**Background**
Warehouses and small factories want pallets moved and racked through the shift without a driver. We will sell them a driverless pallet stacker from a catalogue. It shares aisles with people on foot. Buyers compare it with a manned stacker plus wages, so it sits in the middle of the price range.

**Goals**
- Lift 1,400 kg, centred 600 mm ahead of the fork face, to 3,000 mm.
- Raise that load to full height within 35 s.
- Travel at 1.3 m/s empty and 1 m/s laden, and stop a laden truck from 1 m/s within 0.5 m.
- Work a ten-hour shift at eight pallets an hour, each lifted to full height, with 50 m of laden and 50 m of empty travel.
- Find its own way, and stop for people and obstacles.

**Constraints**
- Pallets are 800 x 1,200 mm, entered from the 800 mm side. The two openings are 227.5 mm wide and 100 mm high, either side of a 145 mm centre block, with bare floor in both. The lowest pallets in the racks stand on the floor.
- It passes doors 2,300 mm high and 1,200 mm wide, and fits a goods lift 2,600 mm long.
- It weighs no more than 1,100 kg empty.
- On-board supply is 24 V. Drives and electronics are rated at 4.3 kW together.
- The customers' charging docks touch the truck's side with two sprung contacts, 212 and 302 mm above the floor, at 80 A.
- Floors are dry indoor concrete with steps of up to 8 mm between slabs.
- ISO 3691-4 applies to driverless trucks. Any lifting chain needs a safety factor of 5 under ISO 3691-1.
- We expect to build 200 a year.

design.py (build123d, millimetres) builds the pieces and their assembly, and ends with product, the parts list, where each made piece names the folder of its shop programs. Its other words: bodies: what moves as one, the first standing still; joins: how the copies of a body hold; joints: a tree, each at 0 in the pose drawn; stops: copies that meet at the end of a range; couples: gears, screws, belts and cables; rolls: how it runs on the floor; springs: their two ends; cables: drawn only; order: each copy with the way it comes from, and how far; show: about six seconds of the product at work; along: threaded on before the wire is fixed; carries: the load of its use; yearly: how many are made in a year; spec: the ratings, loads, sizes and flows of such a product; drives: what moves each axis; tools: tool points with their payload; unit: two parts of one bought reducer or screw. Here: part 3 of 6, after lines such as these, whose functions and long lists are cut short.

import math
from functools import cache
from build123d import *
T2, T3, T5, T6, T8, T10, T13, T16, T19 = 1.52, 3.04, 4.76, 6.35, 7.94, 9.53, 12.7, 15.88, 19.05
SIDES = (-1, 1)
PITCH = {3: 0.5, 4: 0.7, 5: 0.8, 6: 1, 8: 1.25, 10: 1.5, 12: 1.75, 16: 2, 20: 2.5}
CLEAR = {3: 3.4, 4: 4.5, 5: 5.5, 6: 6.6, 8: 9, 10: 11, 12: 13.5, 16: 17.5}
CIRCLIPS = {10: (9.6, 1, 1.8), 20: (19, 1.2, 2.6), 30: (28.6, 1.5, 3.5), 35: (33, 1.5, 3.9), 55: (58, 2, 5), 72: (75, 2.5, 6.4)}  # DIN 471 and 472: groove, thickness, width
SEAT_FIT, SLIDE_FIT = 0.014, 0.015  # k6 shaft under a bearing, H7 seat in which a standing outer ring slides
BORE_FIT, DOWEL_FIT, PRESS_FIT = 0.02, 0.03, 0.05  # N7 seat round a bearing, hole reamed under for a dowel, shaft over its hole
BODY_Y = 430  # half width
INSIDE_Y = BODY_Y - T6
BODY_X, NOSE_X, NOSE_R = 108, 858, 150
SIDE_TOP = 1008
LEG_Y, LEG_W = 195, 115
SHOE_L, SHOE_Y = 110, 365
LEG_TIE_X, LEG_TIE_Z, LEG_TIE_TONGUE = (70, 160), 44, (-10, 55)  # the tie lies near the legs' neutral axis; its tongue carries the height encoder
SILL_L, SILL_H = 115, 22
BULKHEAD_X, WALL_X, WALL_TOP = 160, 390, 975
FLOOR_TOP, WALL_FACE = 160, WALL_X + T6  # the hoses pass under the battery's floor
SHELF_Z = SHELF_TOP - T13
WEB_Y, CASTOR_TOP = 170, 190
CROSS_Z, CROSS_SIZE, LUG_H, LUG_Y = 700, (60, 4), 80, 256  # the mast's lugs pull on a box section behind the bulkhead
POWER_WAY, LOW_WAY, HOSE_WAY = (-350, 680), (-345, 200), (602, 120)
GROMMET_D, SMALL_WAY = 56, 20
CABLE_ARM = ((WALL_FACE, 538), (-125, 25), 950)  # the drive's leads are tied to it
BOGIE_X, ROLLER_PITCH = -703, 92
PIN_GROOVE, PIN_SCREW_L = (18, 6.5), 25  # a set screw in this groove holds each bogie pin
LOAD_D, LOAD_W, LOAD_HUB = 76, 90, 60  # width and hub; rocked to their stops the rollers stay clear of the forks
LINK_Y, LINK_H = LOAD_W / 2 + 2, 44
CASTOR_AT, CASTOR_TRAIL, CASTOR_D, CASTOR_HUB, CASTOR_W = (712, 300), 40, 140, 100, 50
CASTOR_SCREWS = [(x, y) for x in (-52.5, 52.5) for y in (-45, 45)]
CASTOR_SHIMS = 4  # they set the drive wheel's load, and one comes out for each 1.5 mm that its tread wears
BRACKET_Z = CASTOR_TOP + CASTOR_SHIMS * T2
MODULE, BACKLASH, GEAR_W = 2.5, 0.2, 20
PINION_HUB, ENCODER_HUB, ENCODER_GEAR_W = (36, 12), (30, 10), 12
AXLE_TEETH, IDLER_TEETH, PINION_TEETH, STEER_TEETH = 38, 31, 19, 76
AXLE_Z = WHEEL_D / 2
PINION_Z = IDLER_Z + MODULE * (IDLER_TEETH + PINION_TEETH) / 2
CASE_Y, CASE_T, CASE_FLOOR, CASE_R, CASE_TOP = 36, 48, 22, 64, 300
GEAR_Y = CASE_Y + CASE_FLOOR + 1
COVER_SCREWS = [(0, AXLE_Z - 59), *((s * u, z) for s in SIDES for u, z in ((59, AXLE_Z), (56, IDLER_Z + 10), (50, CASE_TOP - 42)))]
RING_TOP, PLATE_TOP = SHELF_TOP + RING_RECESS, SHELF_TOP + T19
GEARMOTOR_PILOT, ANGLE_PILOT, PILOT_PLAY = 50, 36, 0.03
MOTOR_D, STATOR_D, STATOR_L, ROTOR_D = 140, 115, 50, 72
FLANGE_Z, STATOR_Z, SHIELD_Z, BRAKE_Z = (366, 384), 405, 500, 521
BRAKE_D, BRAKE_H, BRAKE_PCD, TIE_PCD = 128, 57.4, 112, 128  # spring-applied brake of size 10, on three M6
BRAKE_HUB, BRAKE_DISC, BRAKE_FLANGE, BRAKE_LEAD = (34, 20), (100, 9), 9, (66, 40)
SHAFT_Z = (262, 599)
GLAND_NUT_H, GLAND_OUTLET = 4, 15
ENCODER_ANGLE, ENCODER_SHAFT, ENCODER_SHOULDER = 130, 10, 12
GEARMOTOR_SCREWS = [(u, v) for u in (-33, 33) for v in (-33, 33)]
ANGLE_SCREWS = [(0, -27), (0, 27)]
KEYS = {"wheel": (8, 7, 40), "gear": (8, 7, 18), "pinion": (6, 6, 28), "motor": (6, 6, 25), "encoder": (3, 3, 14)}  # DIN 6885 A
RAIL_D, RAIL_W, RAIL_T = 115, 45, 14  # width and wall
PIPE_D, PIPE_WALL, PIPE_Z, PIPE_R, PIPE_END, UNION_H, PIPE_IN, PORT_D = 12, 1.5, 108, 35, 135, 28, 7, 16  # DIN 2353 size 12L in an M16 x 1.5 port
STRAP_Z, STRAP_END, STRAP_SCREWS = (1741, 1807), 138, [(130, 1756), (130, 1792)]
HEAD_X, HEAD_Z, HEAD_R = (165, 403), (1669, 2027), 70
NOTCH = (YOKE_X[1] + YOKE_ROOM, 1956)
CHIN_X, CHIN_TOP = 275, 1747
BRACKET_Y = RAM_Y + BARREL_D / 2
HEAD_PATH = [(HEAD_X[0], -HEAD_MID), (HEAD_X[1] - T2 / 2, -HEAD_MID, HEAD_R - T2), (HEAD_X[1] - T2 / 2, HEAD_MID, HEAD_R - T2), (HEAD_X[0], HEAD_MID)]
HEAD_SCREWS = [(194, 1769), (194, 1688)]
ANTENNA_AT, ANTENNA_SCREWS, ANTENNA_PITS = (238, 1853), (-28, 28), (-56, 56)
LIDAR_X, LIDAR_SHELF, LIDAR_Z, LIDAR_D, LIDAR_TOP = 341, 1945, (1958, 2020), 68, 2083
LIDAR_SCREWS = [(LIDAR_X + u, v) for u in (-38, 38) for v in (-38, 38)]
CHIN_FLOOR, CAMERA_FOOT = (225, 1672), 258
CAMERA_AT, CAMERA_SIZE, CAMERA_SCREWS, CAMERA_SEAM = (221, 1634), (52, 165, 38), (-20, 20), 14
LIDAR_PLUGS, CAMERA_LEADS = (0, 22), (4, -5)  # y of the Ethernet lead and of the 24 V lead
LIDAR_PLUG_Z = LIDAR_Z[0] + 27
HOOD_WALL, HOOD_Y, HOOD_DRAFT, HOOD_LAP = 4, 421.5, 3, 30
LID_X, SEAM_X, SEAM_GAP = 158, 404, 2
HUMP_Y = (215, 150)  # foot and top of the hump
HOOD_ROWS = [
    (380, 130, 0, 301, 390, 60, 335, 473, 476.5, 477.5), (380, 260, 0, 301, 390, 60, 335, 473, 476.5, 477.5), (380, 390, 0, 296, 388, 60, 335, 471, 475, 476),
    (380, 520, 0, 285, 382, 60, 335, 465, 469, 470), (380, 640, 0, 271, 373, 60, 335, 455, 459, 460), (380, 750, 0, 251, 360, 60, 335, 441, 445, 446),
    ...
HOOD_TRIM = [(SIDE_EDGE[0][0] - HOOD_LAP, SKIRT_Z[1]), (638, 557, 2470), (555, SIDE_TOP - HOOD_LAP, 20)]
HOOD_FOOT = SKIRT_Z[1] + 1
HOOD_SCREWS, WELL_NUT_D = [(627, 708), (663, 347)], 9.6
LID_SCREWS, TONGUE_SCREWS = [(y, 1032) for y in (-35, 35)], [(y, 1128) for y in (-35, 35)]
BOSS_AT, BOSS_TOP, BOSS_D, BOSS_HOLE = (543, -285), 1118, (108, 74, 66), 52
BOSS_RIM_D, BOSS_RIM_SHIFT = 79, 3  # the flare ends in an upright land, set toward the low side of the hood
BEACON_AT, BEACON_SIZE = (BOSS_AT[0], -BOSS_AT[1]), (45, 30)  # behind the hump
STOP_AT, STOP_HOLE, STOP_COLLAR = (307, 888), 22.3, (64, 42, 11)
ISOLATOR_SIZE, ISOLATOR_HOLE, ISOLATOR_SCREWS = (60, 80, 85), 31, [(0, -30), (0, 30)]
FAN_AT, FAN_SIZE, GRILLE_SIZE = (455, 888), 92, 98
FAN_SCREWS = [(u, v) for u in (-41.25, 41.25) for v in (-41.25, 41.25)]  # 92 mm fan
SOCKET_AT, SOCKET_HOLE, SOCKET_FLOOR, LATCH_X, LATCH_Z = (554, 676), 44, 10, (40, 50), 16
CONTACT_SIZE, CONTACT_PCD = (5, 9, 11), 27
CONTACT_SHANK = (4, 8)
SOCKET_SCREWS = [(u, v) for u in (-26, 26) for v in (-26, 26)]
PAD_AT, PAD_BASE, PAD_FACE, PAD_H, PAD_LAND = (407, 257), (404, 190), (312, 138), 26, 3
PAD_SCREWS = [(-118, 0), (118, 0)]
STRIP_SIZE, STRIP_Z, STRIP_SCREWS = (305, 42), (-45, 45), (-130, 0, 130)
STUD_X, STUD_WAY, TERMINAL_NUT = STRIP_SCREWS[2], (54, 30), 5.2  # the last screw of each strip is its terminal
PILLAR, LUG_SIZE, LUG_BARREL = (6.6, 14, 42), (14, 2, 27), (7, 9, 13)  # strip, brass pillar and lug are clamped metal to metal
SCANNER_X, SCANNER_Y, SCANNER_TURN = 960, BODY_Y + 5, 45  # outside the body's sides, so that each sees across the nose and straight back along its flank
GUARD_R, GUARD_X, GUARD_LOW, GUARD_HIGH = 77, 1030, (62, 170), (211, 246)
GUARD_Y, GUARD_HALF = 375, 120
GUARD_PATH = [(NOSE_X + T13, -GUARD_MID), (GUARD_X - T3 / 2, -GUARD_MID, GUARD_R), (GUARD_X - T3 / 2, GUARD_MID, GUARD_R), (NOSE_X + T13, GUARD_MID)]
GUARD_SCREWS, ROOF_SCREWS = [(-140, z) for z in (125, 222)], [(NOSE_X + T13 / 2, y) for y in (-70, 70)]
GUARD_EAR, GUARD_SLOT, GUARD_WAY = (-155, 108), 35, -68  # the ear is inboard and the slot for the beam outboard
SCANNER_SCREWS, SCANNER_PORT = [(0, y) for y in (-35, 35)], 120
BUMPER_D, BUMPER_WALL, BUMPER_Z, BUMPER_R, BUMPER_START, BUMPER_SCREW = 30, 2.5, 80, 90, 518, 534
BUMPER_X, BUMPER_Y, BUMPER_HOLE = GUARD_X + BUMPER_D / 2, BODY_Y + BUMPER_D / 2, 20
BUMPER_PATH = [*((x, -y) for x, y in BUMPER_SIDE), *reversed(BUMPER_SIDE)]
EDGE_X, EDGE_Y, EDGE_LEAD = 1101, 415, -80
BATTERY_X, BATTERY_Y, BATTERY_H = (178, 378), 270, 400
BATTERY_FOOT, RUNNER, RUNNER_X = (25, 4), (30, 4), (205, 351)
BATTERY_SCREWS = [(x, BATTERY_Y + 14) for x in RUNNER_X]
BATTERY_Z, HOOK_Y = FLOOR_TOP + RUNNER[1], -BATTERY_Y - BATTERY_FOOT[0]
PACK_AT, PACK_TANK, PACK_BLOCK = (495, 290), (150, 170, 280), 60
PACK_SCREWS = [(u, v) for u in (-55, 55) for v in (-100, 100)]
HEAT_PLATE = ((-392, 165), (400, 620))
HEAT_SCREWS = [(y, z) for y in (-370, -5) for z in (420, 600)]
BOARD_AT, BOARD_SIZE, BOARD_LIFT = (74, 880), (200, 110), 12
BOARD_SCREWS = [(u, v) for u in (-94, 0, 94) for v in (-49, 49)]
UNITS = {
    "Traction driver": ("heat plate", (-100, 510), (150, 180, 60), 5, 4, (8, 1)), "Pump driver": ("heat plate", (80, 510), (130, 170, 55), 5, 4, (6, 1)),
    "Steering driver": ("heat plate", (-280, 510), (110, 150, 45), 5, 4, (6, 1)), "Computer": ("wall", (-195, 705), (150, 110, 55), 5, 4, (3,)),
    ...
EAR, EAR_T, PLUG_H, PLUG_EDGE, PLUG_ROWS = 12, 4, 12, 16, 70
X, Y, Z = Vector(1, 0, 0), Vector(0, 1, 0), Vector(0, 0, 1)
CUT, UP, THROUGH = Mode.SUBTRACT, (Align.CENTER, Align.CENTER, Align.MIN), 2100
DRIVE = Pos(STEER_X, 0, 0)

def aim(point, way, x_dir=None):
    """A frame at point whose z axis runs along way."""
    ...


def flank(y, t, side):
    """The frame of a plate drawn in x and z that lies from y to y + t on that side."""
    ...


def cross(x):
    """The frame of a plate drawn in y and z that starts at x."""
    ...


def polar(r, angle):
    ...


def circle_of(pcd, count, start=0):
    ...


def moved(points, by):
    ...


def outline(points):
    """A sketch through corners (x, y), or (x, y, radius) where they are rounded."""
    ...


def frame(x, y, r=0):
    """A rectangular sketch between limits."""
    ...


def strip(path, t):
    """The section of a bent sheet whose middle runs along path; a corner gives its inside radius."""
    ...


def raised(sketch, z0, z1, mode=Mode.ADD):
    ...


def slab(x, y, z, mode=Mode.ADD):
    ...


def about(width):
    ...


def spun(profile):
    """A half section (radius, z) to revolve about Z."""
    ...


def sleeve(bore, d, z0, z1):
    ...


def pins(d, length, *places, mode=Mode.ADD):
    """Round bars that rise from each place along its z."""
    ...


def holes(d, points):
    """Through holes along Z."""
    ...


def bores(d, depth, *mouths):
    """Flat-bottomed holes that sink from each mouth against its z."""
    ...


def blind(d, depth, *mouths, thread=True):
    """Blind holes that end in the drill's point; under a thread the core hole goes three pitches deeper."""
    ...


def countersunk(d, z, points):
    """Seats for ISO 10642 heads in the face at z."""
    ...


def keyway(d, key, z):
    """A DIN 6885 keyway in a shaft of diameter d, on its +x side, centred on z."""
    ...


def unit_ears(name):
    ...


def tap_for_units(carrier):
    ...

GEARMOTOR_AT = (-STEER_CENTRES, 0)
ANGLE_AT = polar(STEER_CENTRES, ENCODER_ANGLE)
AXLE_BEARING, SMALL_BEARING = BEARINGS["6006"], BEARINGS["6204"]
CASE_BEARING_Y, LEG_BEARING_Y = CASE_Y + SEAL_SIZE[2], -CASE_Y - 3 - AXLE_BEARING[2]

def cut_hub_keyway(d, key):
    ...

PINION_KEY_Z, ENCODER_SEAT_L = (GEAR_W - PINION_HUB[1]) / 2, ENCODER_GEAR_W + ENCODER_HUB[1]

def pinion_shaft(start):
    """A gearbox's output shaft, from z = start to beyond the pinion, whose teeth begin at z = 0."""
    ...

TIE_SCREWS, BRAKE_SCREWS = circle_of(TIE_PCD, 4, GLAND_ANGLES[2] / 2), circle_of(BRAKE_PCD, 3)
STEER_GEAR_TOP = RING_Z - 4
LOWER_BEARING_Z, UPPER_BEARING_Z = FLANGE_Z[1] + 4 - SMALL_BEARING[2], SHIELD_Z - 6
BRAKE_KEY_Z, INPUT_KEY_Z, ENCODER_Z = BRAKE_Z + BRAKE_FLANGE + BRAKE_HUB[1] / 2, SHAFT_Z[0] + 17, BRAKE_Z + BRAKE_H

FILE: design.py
def make_motor_shaft():
    seat, rotor, low = 10 + SEAT_FIT / 2, 15 + PRESS_FIT / 2, LOWER_BEARING_Z + SMALL_BEARING[2]
    steps = [(9.5, LOWER_BEARING_Z), (seat, low), (13, STATOR_Z - 7), (18, STATOR_Z), (rotor, STATOR_Z + STATOR_L), (13, UPPER_BEARING_Z), (seat, UPPER_BEARING_Z + SMALL_BEARING[2]), (9.5, BRAKE_KEY_Z + 17), (5.98, SHAFT_Z[1])]
    with BuildPart() as shaft:
        for (r, z1), z0 in zip(steps, [SHAFT_Z[0], *(z for _, z in steps)]):
            pins(2 * r, z1 - z0, (0, 0, z0))
        chamfer([shaft.edges().filter_by(GeomType.CIRCLE).sort_by(Axis.Z)[k] for k in (0, -1)], 0.8)
        for z in (INPUT_KEY_Z, BRAKE_KEY_Z):
            keyway(19, "motor", z)
    return shaft.part


def make_stator():
    with BuildPart() as stator:
        revolve(sleeve(ROTOR_D + 1.2, STATOR_D, 0, STATOR_L))
        revolve(spun([(39, -12, 5), (53, -12, 5), (53, STATOR_L + 12, 5), (39, STATOR_L + 12, 5)]))  # end windings
    return stator.part

def make_brake_body():
    r, bore = BRAKE_D / 2, BRAKE_HUB[0] / 2 + 0.1
    with BuildPart() as brake:
        revolve(spun([(bore, 0), (r, 0), (r, 25), (r - 2, 25), (r - 2, 27), (r, 27), (r, BRAKE_H, 2), (bore, BRAKE_H)]))
        pins(BRAKE_DISC[0] + 1, BRAKE_DISC[1], (0, 0, BRAKE_FLANGE), mode=CUT)
        pins(9, 8, aim((-BRAKE_LEAD[0], 0, BRAKE_LEAD[1]), X))
        holes(CLEAR[6], BRAKE_SCREWS)
        bores(3, 8, *((0, v, BRAKE_H) for v in about(62)))
    return brake.part


def make_brake_disc():
    with BuildPart() as disc:
        pins(*BRAKE_HUB, (0, 0, BRAKE_FLANGE))
        pins(BRAKE_DISC[0], BRAKE_DISC[1] - 0.1, (0, 0, BRAKE_FLANGE + 0.05))
        holes(19.02, [(0, 0)])
        cut_hub_keyway(19, "motor")
    return disc.part


def make_magnet_ring():
    with BuildPart() as ring:
        revolve(sleeve(12, 25, 0, 12))
        bores(3, 7, aim((12.5, 0, 6), X))
    return ring.part


def make_motor_encoder():
    with BuildPart() as encoder:
        pins(54, 24, (0, 0, 0))
        raised(frame(about(14), about(70), 5), 0, 2)
        pins(9, 8, aim((-26, 0, 12), -X))
        bores(26.2, 20.1, aim((0, 0, 0), -Z))
        bores(13, 22.5, aim((0, 0, 0), -Z))
        holes(CLEAR[3], [(0, v) for v in about(62)])
    return encoder.part


def make_gearmotor():
    with BuildPart() as motor:
        raised(frame(about(80), about(80), 7), 0, 10)
        pins(GEARMOTOR_PILOT - PILOT_PLAY, 5, (0, 0, -5))
        pins(70, 85, (0, 0, 0))  # planetary gearbox
        raised(frame(about(60), about(60), 8), 85, 185)
        pins(56, 22, (0, 0, 185))  # its encoder
        pins(14, 12, *(aim((-27, 0, z), -X) for z in (165, 196)))
        holes(CLEAR[6], GEARMOTOR_SCREWS)
        bores(25.1, 45, aim((0, 0, -5), -Z))
    return motor.part


STEER_PINION_Z = STEER_GEAR_TOP - 1
ENCODER_GEAR_Z = STEER_PINION_Z - ENCODER_GEAR_W


def make_gearmotor_shaft():
    with BuildPart() as shaft:
        pinion_shaft(STEER_PINION_Z - PLATE_TOP - 39.9)
    return shaft.part


def make_angle_encoder():
    with BuildPart() as encoder:
        pins(66, 4, (0, 0, 0))
        pins(ANGLE_PILOT - PILOT_PLAY, 14, (0, 0, -10))
        pins(42, 48, (0, 0, 0))
        pins(12, 10, (0, 0, 48))
        holes(CLEAR[4], ANGLE_SCREWS)
        bores(ENCODER_SHOULDER + 0.1, 30, aim((0, 0, -10), -Z))
    return encoder.part


def make_angle_encoder_shaft():
    """The pinion is keyed on it, between its shoulder and a circlip."""
    groove, t, _ = CIRCLIPS[ENCODER_SHAFT]
    with BuildPart() as shaft:
        pins(ENCODER_SHAFT, ENCODER_SEAT_L + 3, (0, 0, -3))
        chamfer(shaft.edges().sort_by(Axis.Z)[0], 0.5)
        pins(ENCODER_SHOULDER, PLATE_TOP + 19.9 - ENCODER_GEAR_Z - ENCODER_SEAT_L, (0, 0, ENCODER_SEAT_L))
        revolve(sleeve(groove, ENCODER_SHOULDER, -t - 0.1, 0), mode=CUT)
        keyway(ENCODER_SHAFT, "encoder", ENCODER_SEAT_L / 2)
    return shaft.part


def make_motor_gland():
    with BuildPart() as gland:
        pins(20, 10, (0, 0, -10))
        with BuildSketch():
            RegularPolygon(12, 6, major_radius=False)  # the lock nut holds the elbow pointing up
        extrude(amount=GLAND_NUT_H)
        slab(about(24), (-13, 13), (GLAND_NUT_H, 2 * GLAND_OUTLET - GLAND_NUT_H))
        pins(19, 22, aim((0, 10, GLAND_OUTLET), Y))
        bores(14, 18, aim((0, 0, -10), -Z))
    return gland.part


# ---------------------------------------------------------------- Hood and battery lid
def hood_corners(k):
    """The corners of one section from side to side, and the way out along it."""
    x, z, angle, rail_at, shoulder, _, deck_y, deck, foot, crest = HOOD_ROWS[min(max(k, 0), len(HOOD_ROWS) - 1)]
    lean, out = math.tan(math.radians(HOOD_DRAFT)), Vector(math.cos(math.radians(angle)), 0, math.sin(math.radians(angle)))
    half = [(HOOD_Y + (rail_at - 15) * lean, 15), (HOOD_Y - (shoulder - rail_at) * lean, shoulder), (deck_y, deck), (HUMP_Y[0], foot), (HUMP_Y[1], crest)]
    return [Vector(x, y, z) + out * height for y, height in [*half, *((-y, h) for y, h in reversed(half))]], out


def hood_section(k, wall):
    """One section, wall inside the skin: its straights and blends as lists of control points."""
    (corners, out), before, after = hood_corners(k), hood_corners(k - 1)[0], hood_corners(k + 1)[0]
    across = Y.cross(out)
    ways = [(b - a).normalized() for a, b in zip(corners, corners[1:])]
    normals = [across.cross(way) for way in ways]
    runs = [after[i] + after[i + 1] - before[i] - before[i + 1] for i in range(len(ways))]
    steps = [n * wall * math.hypot(1, run.dot(n) / run.dot(across)) for run, n in zip(runs, normals)]
    blends = [HOOD_ROWS[k][5], min(HOOD_ROWS[k][5] + 8, 46), 25, 25]
    curves, last = [], corners[0] + steps[0] - out * bool(wall)
    for i, blend in enumerate(blends + blends[::-1]):
        corner = corners[i + 1]
        bend = [corner - ways[i] * blend + steps[i], corner + (steps[i] + steps[i + 1]) / (1 + normals[i].dot(normals[i + 1])), corner + ways[i + 1] * blend + steps[i + 1]]
        curves, last = [*curves, [last, bend[0]], bend], bend[2]
    end = corners[-1] + steps[-1] - out * bool(wall)
    return [*curves, [last, end], [end, curves[0][0]]]


@cache
def hood_body(wall):
    """The solid under the skin, lofted smoothly through the sections."""
    rows, faces = [hood_section(k, wall) for k in range(len(HOOD_ROWS))], []
    for k in range(len(rows) - 1):
        for before, a, b, after in zip(*(rows[min(max(i, 0), len(rows) - 1)] for i in range(k - 1, k + 3))):
            faces.append(Face.make_bezier_surface([a, [p + (q - o) / 6 for o, p, q in zip(before, a, b)], [q - (r - p) / 6 for p, q, r in zip(a, b, after)], b]))
    ends = [Face(Wire([Edge.make_bezier(*curve) for curve in row])) for row in (rows[0], rows[-1])]
    return Solid(Shell(faces + ends)).fix()


def make_hood():
    with BuildPart() as hood:
        extrude(Plane.XZ * outline([(NOSE_X + 10, HOOD_FOOT), (HOOD_TRIM[0][0], HOOD_FOOT), *HOOD_TRIM[1:], (SEAM_X + SEAM_GAP / 2, HOOD_TRIM[-1][1]),
                                    (SEAM_X + SEAM_GAP / 2, 1200), (NOSE_X + 10, 1200)]), BODY_Y + 20, both=True)
        add(hood_body(0), mode=Mode.INTERSECT)
        add(hood_body(HOOD_WALL), mode=CUT)
        bores(WELL_NUT_D, 30, *(aim((x, s * BODY_Y, z), Y * s) for s in SIDES for x, z in HOOD_SCREWS))
        bores(BOSS_HOLE, 60, *((*at, BOSS_TOP + 10) for at in (BOSS_AT, BEACON_AT)))
    return hood.part


def make_battery_lid():
    with BuildPart() as lid:
        slab((LID_X, SEAM_X - SEAM_GAP / 2), about(3 * BODY_Y), (SIDE_TOP - HOOD_LAP, 1200))
        add(hood_body(0), mode=Mode.INTERSECT)
        add(hood_body(HOOD_WALL), mode=CUT)
    return lid.part


def make_lid_block():
    face = BULKHEAD_X + T8
    with BuildPart() as block:
        slab((face, face + 36), about(110), (LID_SCREWS[0][1] - 12, 1150))
        add(hood_body(HOOD_WALL), mode=Mode.INTERSECT)
        bores(6, 14, *(aim((face, y, z), -X) for y, z in LID_SCREWS))
    return block.part


def make_hood_tongue():
    """Glued under the hood's seam, and screwed to the mid wall."""
    with BuildPart() as block:
        slab((WALL_FACE, WALL_FACE + 45), about(110), (TONGUE_SCREWS[0][1] - 12, 1200))
        add(hood_body(HOOD_WALL), mode=Mode.INTERSECT)
        bores(6, 14, *(aim((WALL_FACE, y, z), -X) for y, z in TONGUE_SCREWS))
    return block.part


def make_stop_boss():
    with BuildPart() as boss:
        with Locations((*BOSS_AT, BOSS_TOP)):
            add(Solid.revolve(spun([(STOP_HOLE / 2, 0), (BOSS_D[2] / 2, 0, 1), (BOSS_D[1] / 2, -12, 14), (BOSS_D[0] / 2, -26), (BOSS_HOLE / 2, -26), (BOSS_HOLE / 2, -T6), (STOP_HOLE / 2, -T6)]), 360, Axis.Z))
            with Locations((0, -BOSS_RIM_SHIFT)):
                Cylinder(BOSS_RIM_D / 2, THROUGH, mode=Mode.INTERSECT)
        add(hood_body(0), mode=CUT)
    return boss.part


def make_beacon_boss():
    with BuildPart() as boss:
        add(make_stop_boss())
        mirror(about=Plane.XZ, mode=Mode.REPLACE)
    return boss.part


def make_beacon():
    d, h = BEACON_SIZE
    with BuildPart() as beacon:
        revolve(spun([(0, -30), (9, -30), (9, -16), (11, -16), (11, 0), (d / 2, 0), (d / 2, 8), (d / 2 - 1.5, 8), (d / 2 - 3, h, 12), (0, h)]))
    return beacon.part


def make_well_nut():
    with BuildPart() as nut:
        revolve(spun([(2.5, 0), (6.5, 0), (6.5, -0.9), (WELL_NUT_D / 2, -0.9), (WELL_NUT_D / 2, -5.6), (5.1, -7), (WELL_NUT_D / 2 - 0.3, -13), (2.5, -13)]))
    return nut.part


# ---------------------------------------------------------------- Head
CHIN_SLOPE = (CHIN_TOP - HEAD_Z[0]) / (HEAD_X[1] - CHIN_X)
HEAD_IN = BRACKET_Y - T6


def make_head_shell():
    corner_x, corner_y = HEAD_X[1] - HEAD_R, BRACKET_Y + T2 - HEAD_R
    edge = lambda x: HEAD_Z[0] + (x - CHIN_X) * CHIN_SLOPE
    with BuildPart() as shell:
        raised(strip(HEAD_PATH, T2), *HEAD_Z)
        extrude(Plane.XZ * frame((HEAD_X[0] - 10, NOTCH[0]), (NOTCH[1], HEAD_Z[1] + 10), 4), BODY_Y, both=True, mode=CUT)
        extrude(Plane.XZ * outline([(CHIN_X, HEAD_Z[0]), (corner_x, HEAD_Z[0]), (corner_x, edge(corner_x))]), BODY_Y, both=True, mode=CUT)
        slab((corner_x, HEAD_X[1] + 5), about(2 * corner_y), (HEAD_Z[0], CHIN_TOP), CUT)
        for s in SIDES:  # round each corner the edge climbs, square to the sheet
            cuts = [Plane((corner_x, s * corner_y, 0), (*polar(1, s * a), 0), (*polar(1, s * a - 90), 0)) * frame((HEAD_R - 6, HEAD_R + 5), (HEAD_Z[0] - 5, edge(corner_x + polar(HEAD_R, a)[0]))) for a in range(0, 91, 15)]
            loft(cuts, mode=CUT)
        for d, points in ((CLEAR[5], HEAD_SCREWS + moved([(0, v) for v in ANTENNA_SCREWS], ANTENNA_AT)), (12, [ANTENNA_AT])):
            bores(d, T2, *(aim((x, s * (BRACKET_Y + T2), z), Y * s) for s in SIDES for x, z in points))
    return shell.part


def make_head_lid():
    with BuildPart() as lid:
        extrude(outline([(NOTCH[0], -BRACKET_Y), (HEAD_X[1] - T2, -BRACKET_Y, HEAD_R - T2), (HEAD_X[1] - T2, BRACKET_Y, HEAD_R - T2), (NOTCH[0], BRACKET_Y)]), T2)
        holes(LIDAR_D + 8, [(LIDAR_X, 0)])
    return lid.part


def make_head_bracket():
    back, top = HEAD_X[1] - HEAD_R - 6, LIDAR_SHELF + T5 + 4
    with BuildPart() as bracket:
        extrude(outline([(RAIL_D + 1, 1636, 3), (233, 1666), (CHIN_X, HEAD_Z[0] + 1), (back, HEAD_Z[0] + 1 + (back - CHIN_X) * CHIN_SLOPE), (back, top, 3), (245, top, 5), (215, 1900, 20), (190, 1805, 15), (RAIL_D + 1, 1824, 3)]), T6)
        holes(CLEAR[8], STRAP_SCREWS)
        holes(5, HEAD_SCREWS)
        holes(CLEAR[5], moved([(0, v) for v in ANTENNA_SCREWS], ANTENNA_AT))
        holes(12, [ANTENNA_AT])
    return bracket.part


def make_lidar_shelf():
    with BuildPart() as shelf:
        extrude(outline([(275, -HEAD_IN), (325, -HEAD_IN), (394, -HEAD_IN + 90, 20), (394, HEAD_IN - 90, 20), (325, HEAD_IN), (275, HEAD_IN)]), T5)
        holes(CLEAR[5], LIDAR_SCREWS)
    return shelf.part


def make_head_floor():
    with BuildPart() as floor:
        extrude(frame((CHIN_FLOOR[0], CHIN_X), about(2 * HEAD_IN)), T5)
        holes(4, [(CAMERA_FOOT, y) for y in CAMERA_SCREWS])
        holes(20, [(CAMERA_FOOT, 0)])
    return floor.part


def make_head_chin():
    length = round((HEAD_X[1] - T2 - 3 - CHIN_X) * math.hypot(1, CHIN_SLOPE))
    with BuildPart() as chin:
        extrude(outline([(0, -HEAD_IN), (length, -HEAD_IN, HEAD_R), (length, HEAD_IN, HEAD_R), (0, HEAD_IN)]), T3)
    return chin.part


def make_lidar_body():
    with BuildPart() as body:
        raised(frame(about(100), about(100), 14), *LIDAR_Z)
        pins(14, 12, *(aim((-50, y, LIDAR_PLUG_Z), -X) for y in LIDAR_PLUGS))
        bores(5, 12, *(aim((x - LIDAR_X, y, LIDAR_Z[0]), -Z) for x, y in LIDAR_SCREWS))
    return body.part


def make_lidar_window():
    with BuildPart() as window:
        pins(LIDAR_D, LIDAR_TOP - 13 - LIDAR_Z[1], (0, 0, LIDAR_Z[1]))
    return window.part


def make_lidar_cap():
    r = LIDAR_D / 2 + 2.5
    with BuildPart() as cap:
        revolve(spun([(0, LIDAR_TOP - 13), (r, LIDAR_TOP - 13), (r, LIDAR_TOP - 4, 3), (r / 2, LIDAR_TOP, 60), (0, LIDAR_TOP)]))
    return cap.part


def make_depth_camera():
    length, width, depth = CAMERA_SIZE
    tilt = Pos(CAMERA_AT[0], 0, CAMERA_AT[1]) * Rot(0, -45, 0)
    seam = frame(about(width + 2), about(depth + 2)) - frame(about(width - 2), about(depth - 5))
    with BuildPart() as camera:
        extrude(tilt * (Plane.XZ * outline([(-length / 2, -depth / 2, 3), (length / 2, 2 - depth / 2, 5), (length / 2, depth / 2 - 2, 5), (-length / 2, depth / 2, 12)])), width / 2, both=True)
        extrude(tilt * cross(CAMERA_SEAM) * seam, 1.2, mode=CUT)  # the seam of its top cover
        pins(14, 30, tilt * aim((length / 2 - 6, 0, 0), X))  # swivel stem
        raised(frame((CAMERA_FOOT - 13, CAMERA_FOOT + 13), about(54), 4), CHIN_FLOOR[1] - 4, CHIN_FLOOR[1])
        slab((200, 300), about(60), (CHIN_FLOOR[1], CHIN_FLOOR[1] + 30), CUT)
        bores(14, 2.5, *(tilt * aim((0, y, -depth / 2), -Z) for y in (-50, 0, 50)))  # lenses
        bores(CLEAR[4], 4, *((CAMERA_FOOT, y, CHIN_FLOOR[1]) for y in CAMERA_SCREWS))
    return camera.part


def make_antenna():
    with BuildPart() as case:
        extrude(outline([(-36, -58, 8), (0, -68, 90), (36, -58, 8), (30, 60, 9), (0, 68, 70), (-30, 60, 9)]), 30)
        fillet(case.edges().group_by(Axis.Z)[-1], 7)
        bores(6, 2, *((0, v, 30) for v in ANTENNA_PITS))  # its cover's screws lie sunk in here
        pins(9, 14, (0, 0, -14))
        bores(5, 10, *(aim((0, v, 0), -Z) for v in ANTENNA_SCREWS))
    return case.part


# ---------------------------------------------------------------- Scanner guards and bumper
def guard_plan(start):
    half = GUARD_HALF - T3
    return outline([(start, -half), (GUARD_X - T3, -half, GUARD_R), (GUARD_X - T3, half, GUARD_R), (start, half)])


def make_guard_back():
    """Drawn for the far side; the near one is the same plate turned over."""
    (ear, ear_foot), top = GUARD_EAR, GUARD_HIGH[1] - T5
    with BuildPart() as back:
        extrude(outline([(-GUARD_HALF, GUARD_LOW[0]), (GUARD_HALF, GUARD_LOW[0]), (GUARD_HALF, GUARD_LOW[1]), (GUARD_SLOT, GUARD_LOW[1], 6), (GUARD_SLOT, GUARD_HIGH[0], 6), (GUARD_HALF, GUARD_HIGH[0]), (GUARD_HALF, top),
                         (ear, top, 8), (ear, ear_foot, 8), (-GUARD_HALF, ear_foot, 5)]), T13)
        blind(5, 12, *(aim((y, top, T13 / 2), Y) for _, y in ROOF_SCREWS))
        holes(CLEAR[8], GUARD_SCREWS)
        holes(SMALL_WAY + 8, [(GUARD_WAY, SCANNER_PORT)])  # clears the skirt's grommet
    return back.part


def make_guard_wall():
    with BuildPart() as wall:
        raised(strip(GUARD_PATH, T3), *GUARD_LOW)
    return wall.part


def make_guard_visor():
    with BuildPart() as visor:
        raised(strip(GUARD_PATH, T3), *GUARD_HIGH)
    return visor.part


def make_guard_floor():
    with BuildPart() as floor:
        extrude(guard_plan(NOSE_X + T13), T5)
        holes(CLEAR[5], moved([polar(y, 90 + SCANNER_TURN) for _, y in SCANNER_SCREWS], (SCANNER_X, SCANNER_Y - GUARD_Y)))
    return floor.part


def make_guard_roof():
    with BuildPart() as roof:
        extrude(guard_plan(NOSE_X), T5)
        holes(CLEAR[5], ROOF_SCREWS)
    return roof.part


SCANNER_Z = GUARD_LOW[0] + T5


def make_scanner_body():
    with BuildPart() as body:
        raised(outline([(-52, -51, 8), (51, -51, 50), (51, 51, 50), (-52, 51, 8)]), SCANNER_Z, GUARD_LOW[1] - 2)
        pins(14, 12, aim((-52, 0, SCANNER_PORT), -X))
        bores(5, 12, *(aim((0, y, SCANNER_Z), -Z) for _, y in SCANNER_SCREWS))
    return body.part


def make_scanner_window():
    z = GUARD_LOW[1] - 2
    with BuildPart() as window:
        revolve(spun([(0, z), (43, z), (43, z + 7), (34, z + 10), (46, GUARD_HIGH[0]), (46, GUARD_HIGH[0] + 8, 3), (0, GUARD_HIGH[0] + 8)]))
    return window.part


def make_bumper_tube():
    with BuildPart() as tube:
        with BuildLine():
            FilletPolyline(*BUMPER_PATH, radius=BUMPER_R)
        with BuildSketch(Plane((BUMPER_START, -BUMPER_Y, 0), Y, X)):
            Circle(BUMPER_D / 2)
            Circle(BUMPER_D / 2 - BUMPER_WALL, mode=CUT)
        sweep()
        for d, depth in ((CLEAR[6], BUMPER_D), (BUMPER_HOLE, BUMPER_D / 2)):
            bores(d, depth, *(aim((BUMPER_SCREW, s * (BUMPER_Y + BUMPER_D / 2), 0), Y * s) for s in SIDES))
        bores(8.5, BUMPER_D, aim((BUMPER_X + BUMPER_D / 2, EDGE_LEAD, 0), X))  # for the safety edge's lead
    return tube.part


def make_tube_plug():
    r, spigot = BUMPER_D / 2 - 0.2, BUMPER_D / 2 - BUMPER_WALL + 0.3  # the rubber is squeezed in the bore
    with BuildPart() as cap:
        revolve(spun([(0, 3), (r, 3, 2), (r, 0), (spigot, 0), (spigot, -4), (spigot - 1, -5), (spigot - 2.5, -5), (spigot - 2.5, 0), (0, 0)]))
    return cap.part


def make_safety_edge():
    reach = EDGE_X - BUMPER_X
    with BuildPart() as edge:
        with BuildSketch(Plane.XZ):
            Ellipse(reach, BUMPER_D / 2 + 1)
            Rectangle(2 * reach, BUMPER_D + 4, align=(Align.MAX, Align.CENTER), mode=CUT)
            Circle(BUMPER_D / 2, mode=CUT)
        extrude(amount=EDGE_Y, both=True)
        pins(8.3, BUMPER_D + 6, aim((BUMPER_D / 2 + 2, EDGE_LEAD, 0), -X))  # its lead's sleeve
    return edge.part


# ---------------------------------------------------------------- Fittings on the side plates
def make_charging_pad():
    with BuildPart() as pad:
        extrude(frame(*map(about, PAD_BASE)), PAD_LAND)
        loft([frame(*map(about, size)).moved(Pos(0, 0, z)) for size, z in ((PAD_BASE, PAD_LAND), (PAD_FACE, PAD_H))])
        holes(CLEAR[6], PAD_SCREWS)
        bores(17, 13.6, *((u, v, PAD_H) for u, v in PAD_SCREWS))
        holes(6, [(u, v) for u in STRIP_SCREWS[:2] for v in STRIP_Z])
        holes(PILLAR[1] + 0.5, [(STUD_X, v) for v in STRIP_Z])
    return pad.part


def make_charging_strip():
    with BuildPart() as bar:
        extrude(frame(*map(about, STRIP_SIZE), 4), T6)
        countersunk(6, T6, [(u, 0) for u in STRIP_SCREWS])
    return bar.part


def make_terminal_pillar():
    with BuildPart() as pillar:
        revolve(sleeve(*PILLAR[:2], 0, PILLAR[2]))
    return pillar.part


def make_cable_lug():
    (width, t, reach), (bore, d, length) = LUG_SIZE, LUG_BARREL
    with BuildPart() as lug:
        pins(width, t, (0, 0, 0))
        slab((0, reach - length + 2), about(d), (0, t))
        pins(d, length, aim((reach - length, 0, d / 2), X))
        bores(bore, length - 2, aim((reach, 0, d / 2), X))
        holes(6.4, [(0, 0)])
    return lug.part


def make_grille():
    with BuildPart() as grille:
        with BuildSketch():
            RectangleRounded(GRILLE_SIZE, GRILLE_SIZE, 4)
            for r, gap in ((12, 22), (26, 11), (40, 7)):
                for start in range(0, 360, 90):
                    SlotArc(CenterArc((0, 0), r, start + gap + 3, 84 - 2 * gap), 7, mode=CUT)
        extrude(amount=T3)
        holes(CLEAR[4], FAN_SCREWS)
    return grille.part


def make_fan():
    with BuildPart() as fan:
        extrude(frame(about(FAN_SIZE), about(FAN_SIZE), 5), 25)
        holes(FAN_SIZE - 4, [(0, 0)])
        pins(36, 22, (0, 0, 3))
        with Locations((0, 0, 23.5)):
            for angle in (45, 135):
                Box(FAN_SIZE, 4, 3, rotation=(0, 0, angle))  # struts
        with PolarLocations(29, 7):
            with Locations(Pos(0, 0, 12) * Rot(35, 0, 0)):
                Box(25, 20, 1.2)  # blades
        holes(4, FAN_SCREWS)
    return fan.part


CONTACTS, LATCH_PEGS = [(0, 0), *circle_of(CONTACT_PCD, 8)], [(LATCH_X[1] - 3.5, v, LATCH_Z) for v in about(14)]


def make_service_socket():
    with BuildPart() as socket:
        extrude(frame(about(66), about(66), 5), 4)
        pins(SOCKET_HOLE - 1, 54, (0, 0, -30))
        bores(38, 24 - SOCKET_FLOOR, (0, 0, 24))
        slab((-52, -32), about(50), (0, 12))
        slab((-52, -42), about(68), (8, 62))  # the open lid
        slab((32, 52), about(26), (0, LATCH_Z))  # carries the latch
        bores(*CONTACT_SHANK, *((u, v, SOCKET_FLOOR) for u, v in CONTACTS), *LATCH_PEGS)
        holes(CLEAR[4], SOCKET_SCREWS)
    return socket.part


def make_socket_contact():
    bore, d, length = CONTACT_SIZE
    with BuildPart() as contact:
        pins(d, length, (0, 0, 0))
        pins(*CONTACT_SHANK, FLIP)
        bores(bore, length - 2, (0, 0, length))
    return contact.part


def make_socket_latch():
    inner, outer = LATCH_X
    with BuildPart() as latch:
        extrude(Plane.XZ * outline([(inner + 3, LATCH_Z), (outer, LATCH_Z), (outer, LATCH_Z + 18, 3), (inner + 4, LATCH_Z + 18), (inner, LATCH_Z + 13), (inner + 3, LATCH_Z + 13)]), 12, both=True)
        pins(*CONTACT_SHANK, *(aim(at, -Z) for at in LATCH_PEGS))
    return latch.part


def make_stop_legend():
    """A conical collar, clamped under the button's bezel."""
    foot, top, height = STOP_COLLAR
    with BuildPart() as collar:
        revolve(spun([(STOP_HOLE / 2, 0), (foot / 2, 0), (foot / 2, 2), (top / 2, height), (15, height), (15, 1), (STOP_HOLE / 2, 1)]))
    return collar.part


def make_button_body():
    with BuildPart() as body:
        revolve(spun([(0, -16), (11, -16), (11, 0), (14.75, 0), (14.75, 10, 1), (9.1, 10), (9.1, -2), (0, -2)]))
    return body.part


def make_stop_head():
    with BuildPart() as head:
        revolve(spun([(0, 3), (9, 3), (9, 15.5), (20, 15.5, 1), (19, 35, 5), (0, 35)]))
    return head.part


def make_reset_head():
    with BuildPart() as head:
        pins(18, 13, (0, 0, -2))
    return head.part


def make_key_barrel():
    with BuildPart() as barrel:
        pins(18, 13, (0, 0, -2))
        slab(about(2), about(9), (0, 11), CUT)
    return barrel.part


ISOLATOR_POSTS = [(ISOLATOR_SIZE[0] / 2 + 10, -10, -61), (0, 10, -ISOLATOR_SIZE[2] - 10)]


def make_isolator():
    w, h, depth = ISOLATOR_SIZE
    with BuildPart() as switch:
        raised(frame(about(w), about(h), 6), -depth, 0)
        pins(ISOLATOR_HOLE - 1, T6 + 6, (0, 0, 0))
        raised(frame(about(28), about(8), 3), T6 + 6, T6 + 26)  # its grip
        pins(20, 10, aim(ISOLATOR_POSTS[0], -X), ISOLATOR_POSTS[1])
        bores(6, 12, *((u, v, 0) for u, v in ISOLATOR_SCREWS))
    return switch.part


def make_button_contacts():
    with BuildPart() as contacts:
        pins(29, 12, (0, 0, -12))
        slab(about(20), about(38), (-40, -12))
        bores(22, 11, (0, 0, 0))
    return contacts.part


# ---------------------------------------------------------------- Battery, power pack and electrics
BATTERY_POSTS, BATTERY_SIGNAL = [(x, BATTERY_Y - 40) for x in (250, 310)], (278, 100, BATTERY_H + 22)


def make_battery():
    with BuildPart() as battery:
        raised(frame(BATTERY_X, about(2 * BATTERY_Y), 6), 0, BATTERY_H)
        slab((BATTERY_X[0] + 8, BATTERY_X[1] - 8), about(2 * (BATTERY_Y + BATTERY_FOOT[0])), (0, BATTERY_FOOT[1]))
        raised(frame((218, 338), (BATTERY_Y - 10, BATTERY_Y + 45), 8), 150, 162)  # a handle to pull it out by
        raised(frame((230, 326), (BATTERY_Y, BATTERY_Y + 33), 4), 150, 162, CUT)
        raised(frame((BATTERY_X[0] + 30, BATTERY_X[1] - 30), (-60, 120), 8), BATTERY_H, BATTERY_H + 22)  # the management board's cover
        pins(22, 20, *((x, y, BATTERY_H) for x, y in BATTERY_POSTS))
        for y in (-150, 200):  # lifting eyes
            extrude(flank(y, 6, 1) * outline([(248, BATTERY_H), (308, BATTERY_H), (278, BATTERY_H + 75, 14)]), 6)
            bores(18, 6, aim((278, y + 6, BATTERY_H + 26), Y))
        holes(CLEAR[8], BATTERY_SCREWS)
    return battery.part


PACK_TOP = PACK_TANK[2] + PACK_BLOCK
PACK_PORTS = [(77, v, PACK_TANK[2] + PACK_BLOCK / 2) for v in (-16, 16)]
PACK_STUD, PORT_PITCH = 12, 1.5  # each port is a stud M16 x 1.5, DIN 2353 size 10L
ELBOW_OUT, ELBOW_DROP, ELBOW_THREAD, FERRULE = HOSE_WAY[0] - PACK_AT[0] - PACK_PORTS[0][0], 62, 9, (20, 32)
PACK_VALVE, PACK_POSTS = (25, -102, PACK_TOP - 30), [(u, -70, PACK_TOP + 140) for u in (0, 22)]


def make_power_pack():
    with BuildPart() as pack:
        raised(frame(about(PACK_TANK[0]), about(PACK_TANK[1]), 20), 0, PACK_TANK[2])
        raised(frame(about(140), about(224), 8), 0, 4)
        holes(CLEAR[8], PACK_SCREWS)
        pins(30, 18, (0, 68, PACK_TANK[2]))  # filler and breather
        slab(about(130), about(104), (PACK_TANK[2], PACK_TOP))  # pump block with its check valve
        pins(PORT_D, PACK_STUD, *(aim((u - PACK_STUD, v, z), X) for u, v, z in PACK_PORTS))
        pins(38, 50, aim((PACK_VALVE[0], PACK_VALVE[1] + 50, PACK_VALVE[2]), -Y))  # proportional lowering valve
        pins(22, 30, aim((-30, -52, PACK_VALVE[2]), -Y))  # relief valve
        revolve(spun([(0, PACK_TOP), (50, PACK_TOP), (50, PACK_TOP + 10), (57, PACK_TOP + 10), (57, PACK_TOP + 175, 8), (20, PACK_TOP + 182), (0, PACK_TOP + 182)]))
        pins(14, 20, *(aim((u, v + 20, z), -Y) for u, v, z in PACK_POSTS))
    return pack.part


def make_hose_elbow():
    """Its swivel nut draws it against the stud's end at z = 0, and the hose leaves along +x."""
    with BuildPart() as elbow:
        with BuildLine(Plane.XZ) as bend:
            FilletPolyline((0, 0), (0, ELBOW_OUT), (ELBOW_DROP, ELBOW_OUT), radius=18)
        with BuildSketch():
            Circle(5)
        sweep(path=bend.line)
        with BuildSketch(Plane.XY.offset(-ELBOW_THREAD)):
            RegularPolygon(9.5, 6, major_radius=False)
        extrude(amount=2 * ELBOW_THREAD)
        pins(*FERRULE, aim((ELBOW_DROP, 0, ELBOW_OUT), -X))
        bores(PORT_D, ELBOW_THREAD, (0, 0, 0))
        with BuildSketch():
            Circle(3.5)
        sweep(path=bend.line, mode=CUT)
    return elbow.part


def make_heat_plate():
    with BuildPart() as plate:
        extrude(frame(*HEAT_PLATE, 8), T10)
        holes(CLEAR[6], HEAT_SCREWS)
        tap_for_units("heat plate")
    return plate.part


def unit_sockets(name):
    """Where the plugs of a unit end, in its own frame."""
    _, _, (w, h, depth), _, _, rows = UNITS[name]
    pitch = min(PLUG_ROWS, h - 2 * PLUG_EDGE)
    return [((k - (count - 1) / 2) * w / (count + 0.2), PLUG_EDGE - h / 2 + pitch * row, depth + PLUG_H) for row, count in enumerate(rows) for k in range(count)]


@cache
def make_unit(name):
    """A bought control or power unit with its mounting ears and keyed plugs."""
    _, _, (w, h, depth), d, _, rows = UNITS[name]
    with BuildPart() as unit:
        raised(frame(about(w + 2 * EAR), about(h), 3), 0, EAR_T)
        raised(frame(about(w), about(h), 4), 0, depth)
        if h > 80 and w > 80 and rows[0] < 7:
            with Locations((0, 14, depth)):
                with GridLocations(12, 0, int(w / 12) - 1, 1):
                    Box(6, h - 50, 6, mode=CUT)  # cooling ribs
        with Locations(*unit_sockets(name)):
            Box(min(w / rows[0] - 3, 18), 14, PLUG_H + 3, align=(Align.CENTER, Align.CENTER, Align.MAX))
        holes(CLEAR[d], unit_ears(name))
    return unit.part


# No two headers have the same pitch and number of poles, so each plug fits only its own
BOARD_PLUGS = {"supply": (-78, -36), "safety": (-40, -36), "control": (4, -36), "logic": (33.5, -36), "drivers": (68, -36),
               "brake": (-68, 36), "main coil": (-34, 36), "valve": (2, 36), "charge coil": (36, 36), "fan": (52, 36), "head": (77, 36)}
POLE_PITCH = 5.08  # of the 24 V headers

def make_io_board():
    with BuildPart() as board:
        extrude(frame(*map(about, BOARD_SIZE), 3), 1.6)
        holes(3.2, BOARD_SCREWS)
    return board.part


def make_standoff():
    with BuildPart() as standoff:
        with BuildSketch():
            RegularPolygon(2.75, 6, major_radius=False)
        extrude(amount=BOARD_LIFT)
        pins(3, 6, (0, 0, -6))
        bores(3, 7, (0, 0, BOARD_LIFT))
    return standoff.part


# ---------------------------------------------------------------- Where every copy stands, and what it moves with
PIECES, AT, BODIES, SCREWS = {}, {}, {"chassis": []}, {}
S235, S355, C45, CASE_STEEL, ALUMINIUM = "mild steel S235", "structural steel S355", "steel C45", "case-hardening steel 16MnCr5", "aluminium 6061-T6"
DARK, BLACK, GREY, PALE, YELLOW, BLUE, GREEN = (f"{c} paint" for c in ("#38363a", "#232325", "#6a6a6c", "#ececee", "#f5b91e", "#0f4c92", "#8fbf8a"))
STEEL, ZINC, AMBER = "ground steel", "zinc steel", "#c8923a plastic"
NAMES = ("near", "far")


def stand(name, entry, places, body):
    places = places if isinstance(places, list) else [places]
    PIECES[name], AT[name] = entry, places
    copies = [f"{name}-{k + 1}" for k in range(len(places))]
    bodies = body if isinstance(body, list) else [body]
    for k, copy in enumerate(copies):
        BODIES.setdefault(bodies[k * len(bodies) // len(copies)], []).append(copy)
    return copies


def made(name, material, finish, places, body="chassis", **more):
    return stand(name, {"folder": name.lower().replace(" ", "_"), "material": material, "finish": finish, **more}, places, body)


def bought(name, sold_as, material, finish, grams, places, body="chassis", **more):
    return stand(name, {"bought": sold_as, "material": material, "finish": finish, "grams": grams, **more}, places, body)


def standard(name, size, places, body="chassis"):
    return stand(name, {"bought": size}, places, body)


def screws(name, kind, d, length, places, body="chassis", **more):
    """Screws that go into metal are fitted with medium-strength threadlocker."""
    SCREWS[name] = kind, d, length
    return stand(name, {"bought": f"{kind} M{d}x{length}", **more}, places, body)


def thread(d, start, end, male=False, pitch=None):
    return {"male": male, "d": d, "pitch": pitch or PITCH[d], "from": list(start), "to": list(end)}


def on(at, points, z=0, turn=Location()):
    """Frames at the points of a frame's plane, z above it."""
    return [at * Pos(x, y, z) * turn for x, y in points]


def pair(x, at=Location()):
    """Near and far place of a piece that is drawn on the far side, about x."""
    return [at * Pos(x, 0, 0) * Rot(0, 0, 90 - 90 * s) for s in SIDES]


def flanks(y, t, at=Location()):
    return [at * flank(y, t, s) for s in SIDES]


def turned_over(z, t):
    """Near and far place of a level plate that is drawn for the far side."""
    return [Pos(0, 0, z + t) * FLIP, Pos(0, 0, z)]


FLIP, HOME = Rot(180, 0, 0), Location()
BEARING_NAME = {"6204": "ball bearing 6204-2RS C3 20 x 47 x 14", "NUP204": "cylindrical roller bearing NUP 204 C3 20 x 47 x 14", "6006": "ball bearing 6006-2RS C3 30 x 55 x 13",
                "NUP1006": "cylindrical roller bearing NUP 1006 C3 30 x 55 x 13", "6207": "maximum-capacity ball bearing 207-2RS C3 35 x 72 x 17, static 22 kN"}


def bearing(name, size, inner, places, body):
    grams = {"6204": (35, 70), "NUP204": (40, 80), "6006": (40, 75), "NUP1006": (45, 85), "6207": (95, 190)}[size][not inner]
    return bought(name, BEARING_NAME[size], "bearing steel", STEEL, grams, places, body)


def circlip(name, d, places, body, grams=None):
    groove, t, _ = CIRCLIPS[d]
    sold_as = f"{'shaft circlip DIN 471' if groove < d else 'bore circlip DIN 472'} {d} x {t}, groove {groove}"
    return bought(name, sold_as, "spring steel", "blackened spring steel", grams or round(d * t / 11, 1), places, body, flexible=True)


def key(name, size, shaft_d, places, body):
    """Parallel keys on the +x side of shafts that run along each place's z."""
    width, height, length = KEYS[size]
    seat = aim((shaft_d / 2 - height / 2 - 0.5, 0, 0), X, Z)
    return bought(name, f"parallel key DIN6885 A {width} x {height} x {length}", "steel", STEEL, round(width * height * length / 135), [p * seat for p in places], body)


# ---- Chassis weldment
leg_tie = made("Leg tie", S235, DARK, Pos(0, 0, LEG_TIE_Z))
legs = made("Leg", S355, DARK, [Pos(0, s * LEG_Y, 0) for s in SIDES])
leg_cheeks = made("Leg cheek", S355, PALE, [Pos(0, s * LEG_Y, 0) * at for s in SIDES for at in flanks(LEG_W / 2, T16)])
shoes = made("Mast shoe", S355, PALE, pair(SHOE_L / 2))
sills = made("Sill", S355, PALE, pair(SHOE_L + SILL_L / 2))
floor = made("Floor", S235, DARK, Pos(0, 0, FLOOR_TOP - T6))
runners = made("Battery runner", "stainless steel 304", "stainless steel", [Pos(x, 0, FLOOR_TOP) for x in RUNNER_X])
hooks = made("Battery hook", S235, DARK, [cross(x - T10 / 2) * Pos(HOOK_Y, BATTERY_Z, 0) for x in RUNNER_X])
bulkhead = made("Bulkhead", S355, DARK, cross(BULKHEAD_X))
cross_beam = made("Cross beam", S355, DARK, Pos(BULKHEAD_X + T8 + CROSS_SIZE[0] / 2, 0, CROSS_Z))
mid_wall = made("Mid wall", S235, DARK, cross(WALL_X))
cable_arm = made("Cable arm", S235, DARK, Pos(0, 0, CABLE_ARM[2]))
webs = made("Web", S235, DARK, flanks(WEB_Y - T10, T10))
side_plates = made("Near side plate", S235, DARK, flank(INSIDE_Y, T6, -1))
side_plates += made("Far side plate", S235, DARK, flank(INSIDE_Y, T6, 1))
castor_brackets = made("Castor bracket", S235, DARK, turned_over(BRACKET_Z, T13))
skirt = made("Skirt", S235, DARK, HOME)
shelf = made("Drive shelf", S355, DARK, Pos(0, 0, SHELF_Z))

# ---- Bogies
BOGIES = [aim((BOGIE_X, s * LEG_Y, LOAD_D / 2), Y) for s in SIDES]
LOAD_ROLLERS = [at * Pos(x, 0, 0) for at in BOGIES for x in about(ROLLER_PITCH)]
BOGIE_BODIES, LOAD_BODIES = [f"{n} bogie" for n in NAMES], [f"load roller {k + 1}" for k in range(4)]


def ends(frames, z):
    """Both ends of each frame, z from its middle and facing outward."""
    return [at * turn * Pos(0, 0, z) for at in frames for turn in (FLIP, HOME)]


links = made("Bogie link", S355, ZINC, ends(BOGIES, LINK_Y), BOGIE_BODIES)
bogie_bushes = bought("Bogie bush", "wrapped composite bush 20 x 23 x 9.5", "steel", "bronze", 7, ends(BOGIES, LINK_Y), BOGIE_BODIES)
bogie_pins = made("Bogie pin", C45, ZINC, ends(BOGIES, LEG_W / 2 + T16))
pin_locks = screws("Bogie pin screw", "ISO4026", 6, PIN_SCREW_L, [Pos(BOGIE_X, s * LEG_Y + v, (LOAD_D + PIN_GROOVE[0]) / 2 + PIN_SCREW_L) for s in SIDES for v in about(LEG_W + T16)])
bogie_stops = made("Bogie stop", S355, PALE, [at for s in SIDES for at in flanks(LEG_W / 2 - T10, T10, Pos(BOGIE_X, s * LEG_Y, LOAD_D / 2))])
load_axles = made("Load axle", C45, "steel", LOAD_ROLLERS, BOGIE_BODIES)
load_hubs = made("Load hub", S355, "steel", LOAD_ROLLERS, LOAD_BODIES)
load_tyres = bought("Load tyre", "polyurethane tread 76 x 90, bore 60, bonded to its hub", "polyurethane", "#b98a6a plastic", 190, LOAD_ROLLERS, LOAD_BODIES)
load_inner = bearing("Load bearing inner ring", "6204", True, ends(LOAD_ROLLERS, LOAD_W / 2 - SMALL_BEARING[2]), BOGIE_BODIES)
load_outer = bearing("Load bearing outer ring", "6204", False, ends(LOAD_ROLLERS, LOAD_W / 2 - SMALL_BEARING[2]), LOAD_BODIES)
load_shims = bought("Load shim", "support washer DIN 988 20 x 28 x 2", "steel", "steel", 5, ends(LOAD_ROLLERS, LOAD_W / 2), BOGIE_BODIES)

# ---- Castors
CASTORS = [Pos(CASTOR_AT[0], s * CASTOR_AT[1], 0) for s in SIDES]
CASTOR_WHEELS = [at * aim((CASTOR_TRAIL, 0, CASTOR_D / 2), Y) for at in CASTORS]
CASTOR = "rubber-sprung swivel castor 140 x 50, polyurethane, 650 kg, 0.5 kN as fitted, 1.4 kN at its stop after 10 mm"
SWIVELS, ARMS, WHEELS = ([f"{n} castor{part}" for n in NAMES] for part in ("", " arm", " wheel"))
castor_shims = made("Castor shim", "galvanised steel DX51D", ZINC, [at * Pos(0, 0, CASTOR_TOP + k * T2) for at in CASTORS for k in range(CASTOR_SHIMS)])
castor_plates = bought("Castor plate", CASTOR, "steel", ZINC, 950, CASTORS)
castor_forks = bought("Castor fork", CASTOR, "steel", ZINC, 1500, CASTORS, SWIVELS)
castor_arms = bought("Castor arm", CASTOR, "steel", ZINC, 750, CASTORS, ARMS)
castor_hubs = bought("Castor hub", CASTOR, "cast iron", "#8d9094 paint", 1700, CASTOR_WHEELS, WHEELS)
castor_tyres = bought("Castor tyre", CASTOR, "polyurethane", AMBER, 440, CASTOR_WHEELS, WHEELS)
castor_washers = standard("Castor washer", "ISO7089 M10", [p for at in CASTORS for p in on(at, CASTOR_SCREWS, CASTOR_TOP - 6, FLIP)])
castor_screws = screws("Castor screw", "ISO4762", 10, 25, [at * Pos(0, 0, 2) for at in AT["Castor washer"]])


# ---- Drive unit
def meshing(angle, count, toward, other):
    """How far a gear of other teeth is turned to mesh with one that is turned by angle."""
    return toward + 180 + 180 / other + (toward - angle) * count / other


def axle_at(z, y=0, turn=0):
    return DRIVE * aim((0, y, z), Y, Z) * Rot(0, 0, turn)


IDLER_TURN = meshing(0, AXLE_TEETH, 0, IDLER_TEETH)
PINION_AT = axle_at(PINION_Z, GEAR_Y, meshing(IDLER_TURN, IDLER_TEETH, 0, PINION_TEETH))
STEER_PINION_AT = DRIVE * Pos(*GEARMOTOR_AT, STEER_PINION_Z) * Rot(0, 0, meshing(0, STEER_TEETH, 180, PINION_TEETH)) * FLIP
ENCODER_GEAR_AT = DRIVE * Pos(*ANGLE_AT, ENCODER_GEAR_Z) * Rot(0, 0, meshing(0, STEER_TEETH, ENCODER_ANGLE, PINION_TEETH))
CASE = DRIVE * aim((0, CASE_Y, 0), Y, -X)
REDUCER, RING = "right-angle hypoid reducer 10:1, 130 N m, frame 80", "bolted crossed roller bearing 80 x 165 x 22, static 50.9 kN"
GEARMOTOR, BRAKE, ANGLE = "planetary servo gearmotor 24 V 400 W, 40:1, with encoder", "spring-applied brake 16 N m, 24 V 30 W, bore 19, 128 x 57.4, with flange", "absolute multi-turn safety encoder 24 V, two channels, keyed shaft 10 with circlip groove"
MOTOR = "frameless servo motor 115 x 50, 24 V 1500 W, 4.8 N m at 3000 rpm, 3600 rpm at most"

gear_case = made("Gear case", S355, BLACK, CASE, "steering")
case_cover = made("Case cover", S235, BLACK, CASE * Pos(0, 0, CASE_T), "steering")
cover_screws = screws("Cover screw", "ISO10642", 4, 12, on(CASE, COVER_SCREWS, CASE_T + T5), "steering")
fork_leg = made("Fork leg", S355, BLACK, DRIVE * flank(CASE_Y, T19, -1), "steering")
axle_seal = bought("Axle seal", "rotary shaft seal 35 x 47 x 5, type A, nbr", "rubber NBR", "black rubber", 8, axle_at(AXLE_Z, CASE_Y), "steering")
CASE_SEAT, LEG_SEAT = (axle_at(AXLE_Z, y) for y in (CASE_BEARING_Y, LEG_BEARING_Y))  # the bearing in the case also takes the gear's tooth force, so it has rollers
axle_inner = bearing("Case bearing inner ring", "NUP1006", True, CASE_SEAT, "drive wheel")
axle_outer = bearing("Case bearing outer ring", "NUP1006", False, CASE_SEAT, "steering")
axle_inner += bearing("Axle bearing inner ring", "6006", True, LEG_SEAT, "drive wheel")
axle_outer += bearing("Axle bearing outer ring", "6006", False, LEG_SEAT, "steering")
axle = made("Drive axle", "alloy steel 42CrMo4", "steel", axle_at(AXLE_Z), "drive wheel")
wheel_hub = made("Wheel hub", S355, BLACK, axle_at(AXLE_Z), "drive wheel")
drive_tyre = bought("Drive tyre", "polyurethane tread 180 x 65, bore 140, bonded to its hub", "polyurethane", "#3a3633 plastic", 800, axle_at(AXLE_Z), "drive wheel")
wheel_key = key("Wheel key", "wheel", 30, [axle_at(AXLE_Z)], "drive wheel")
gear_key = key("Gear key", "gear", 30, [axle_at(AXLE_Z, GEAR_Y + GEAR_W / 2 - 0.5)], "drive wheel")
axle_spacer = made("Axle spacer", S355, "steel", axle_at(AXLE_Z, LEG_BEARING_Y + AXLE_BEARING[2]), "drive wheel")
axle_gear = made("Axle gear", CASE_STEEL, "steel", axle_at(AXLE_Z, GEAR_Y), "drive wheel")
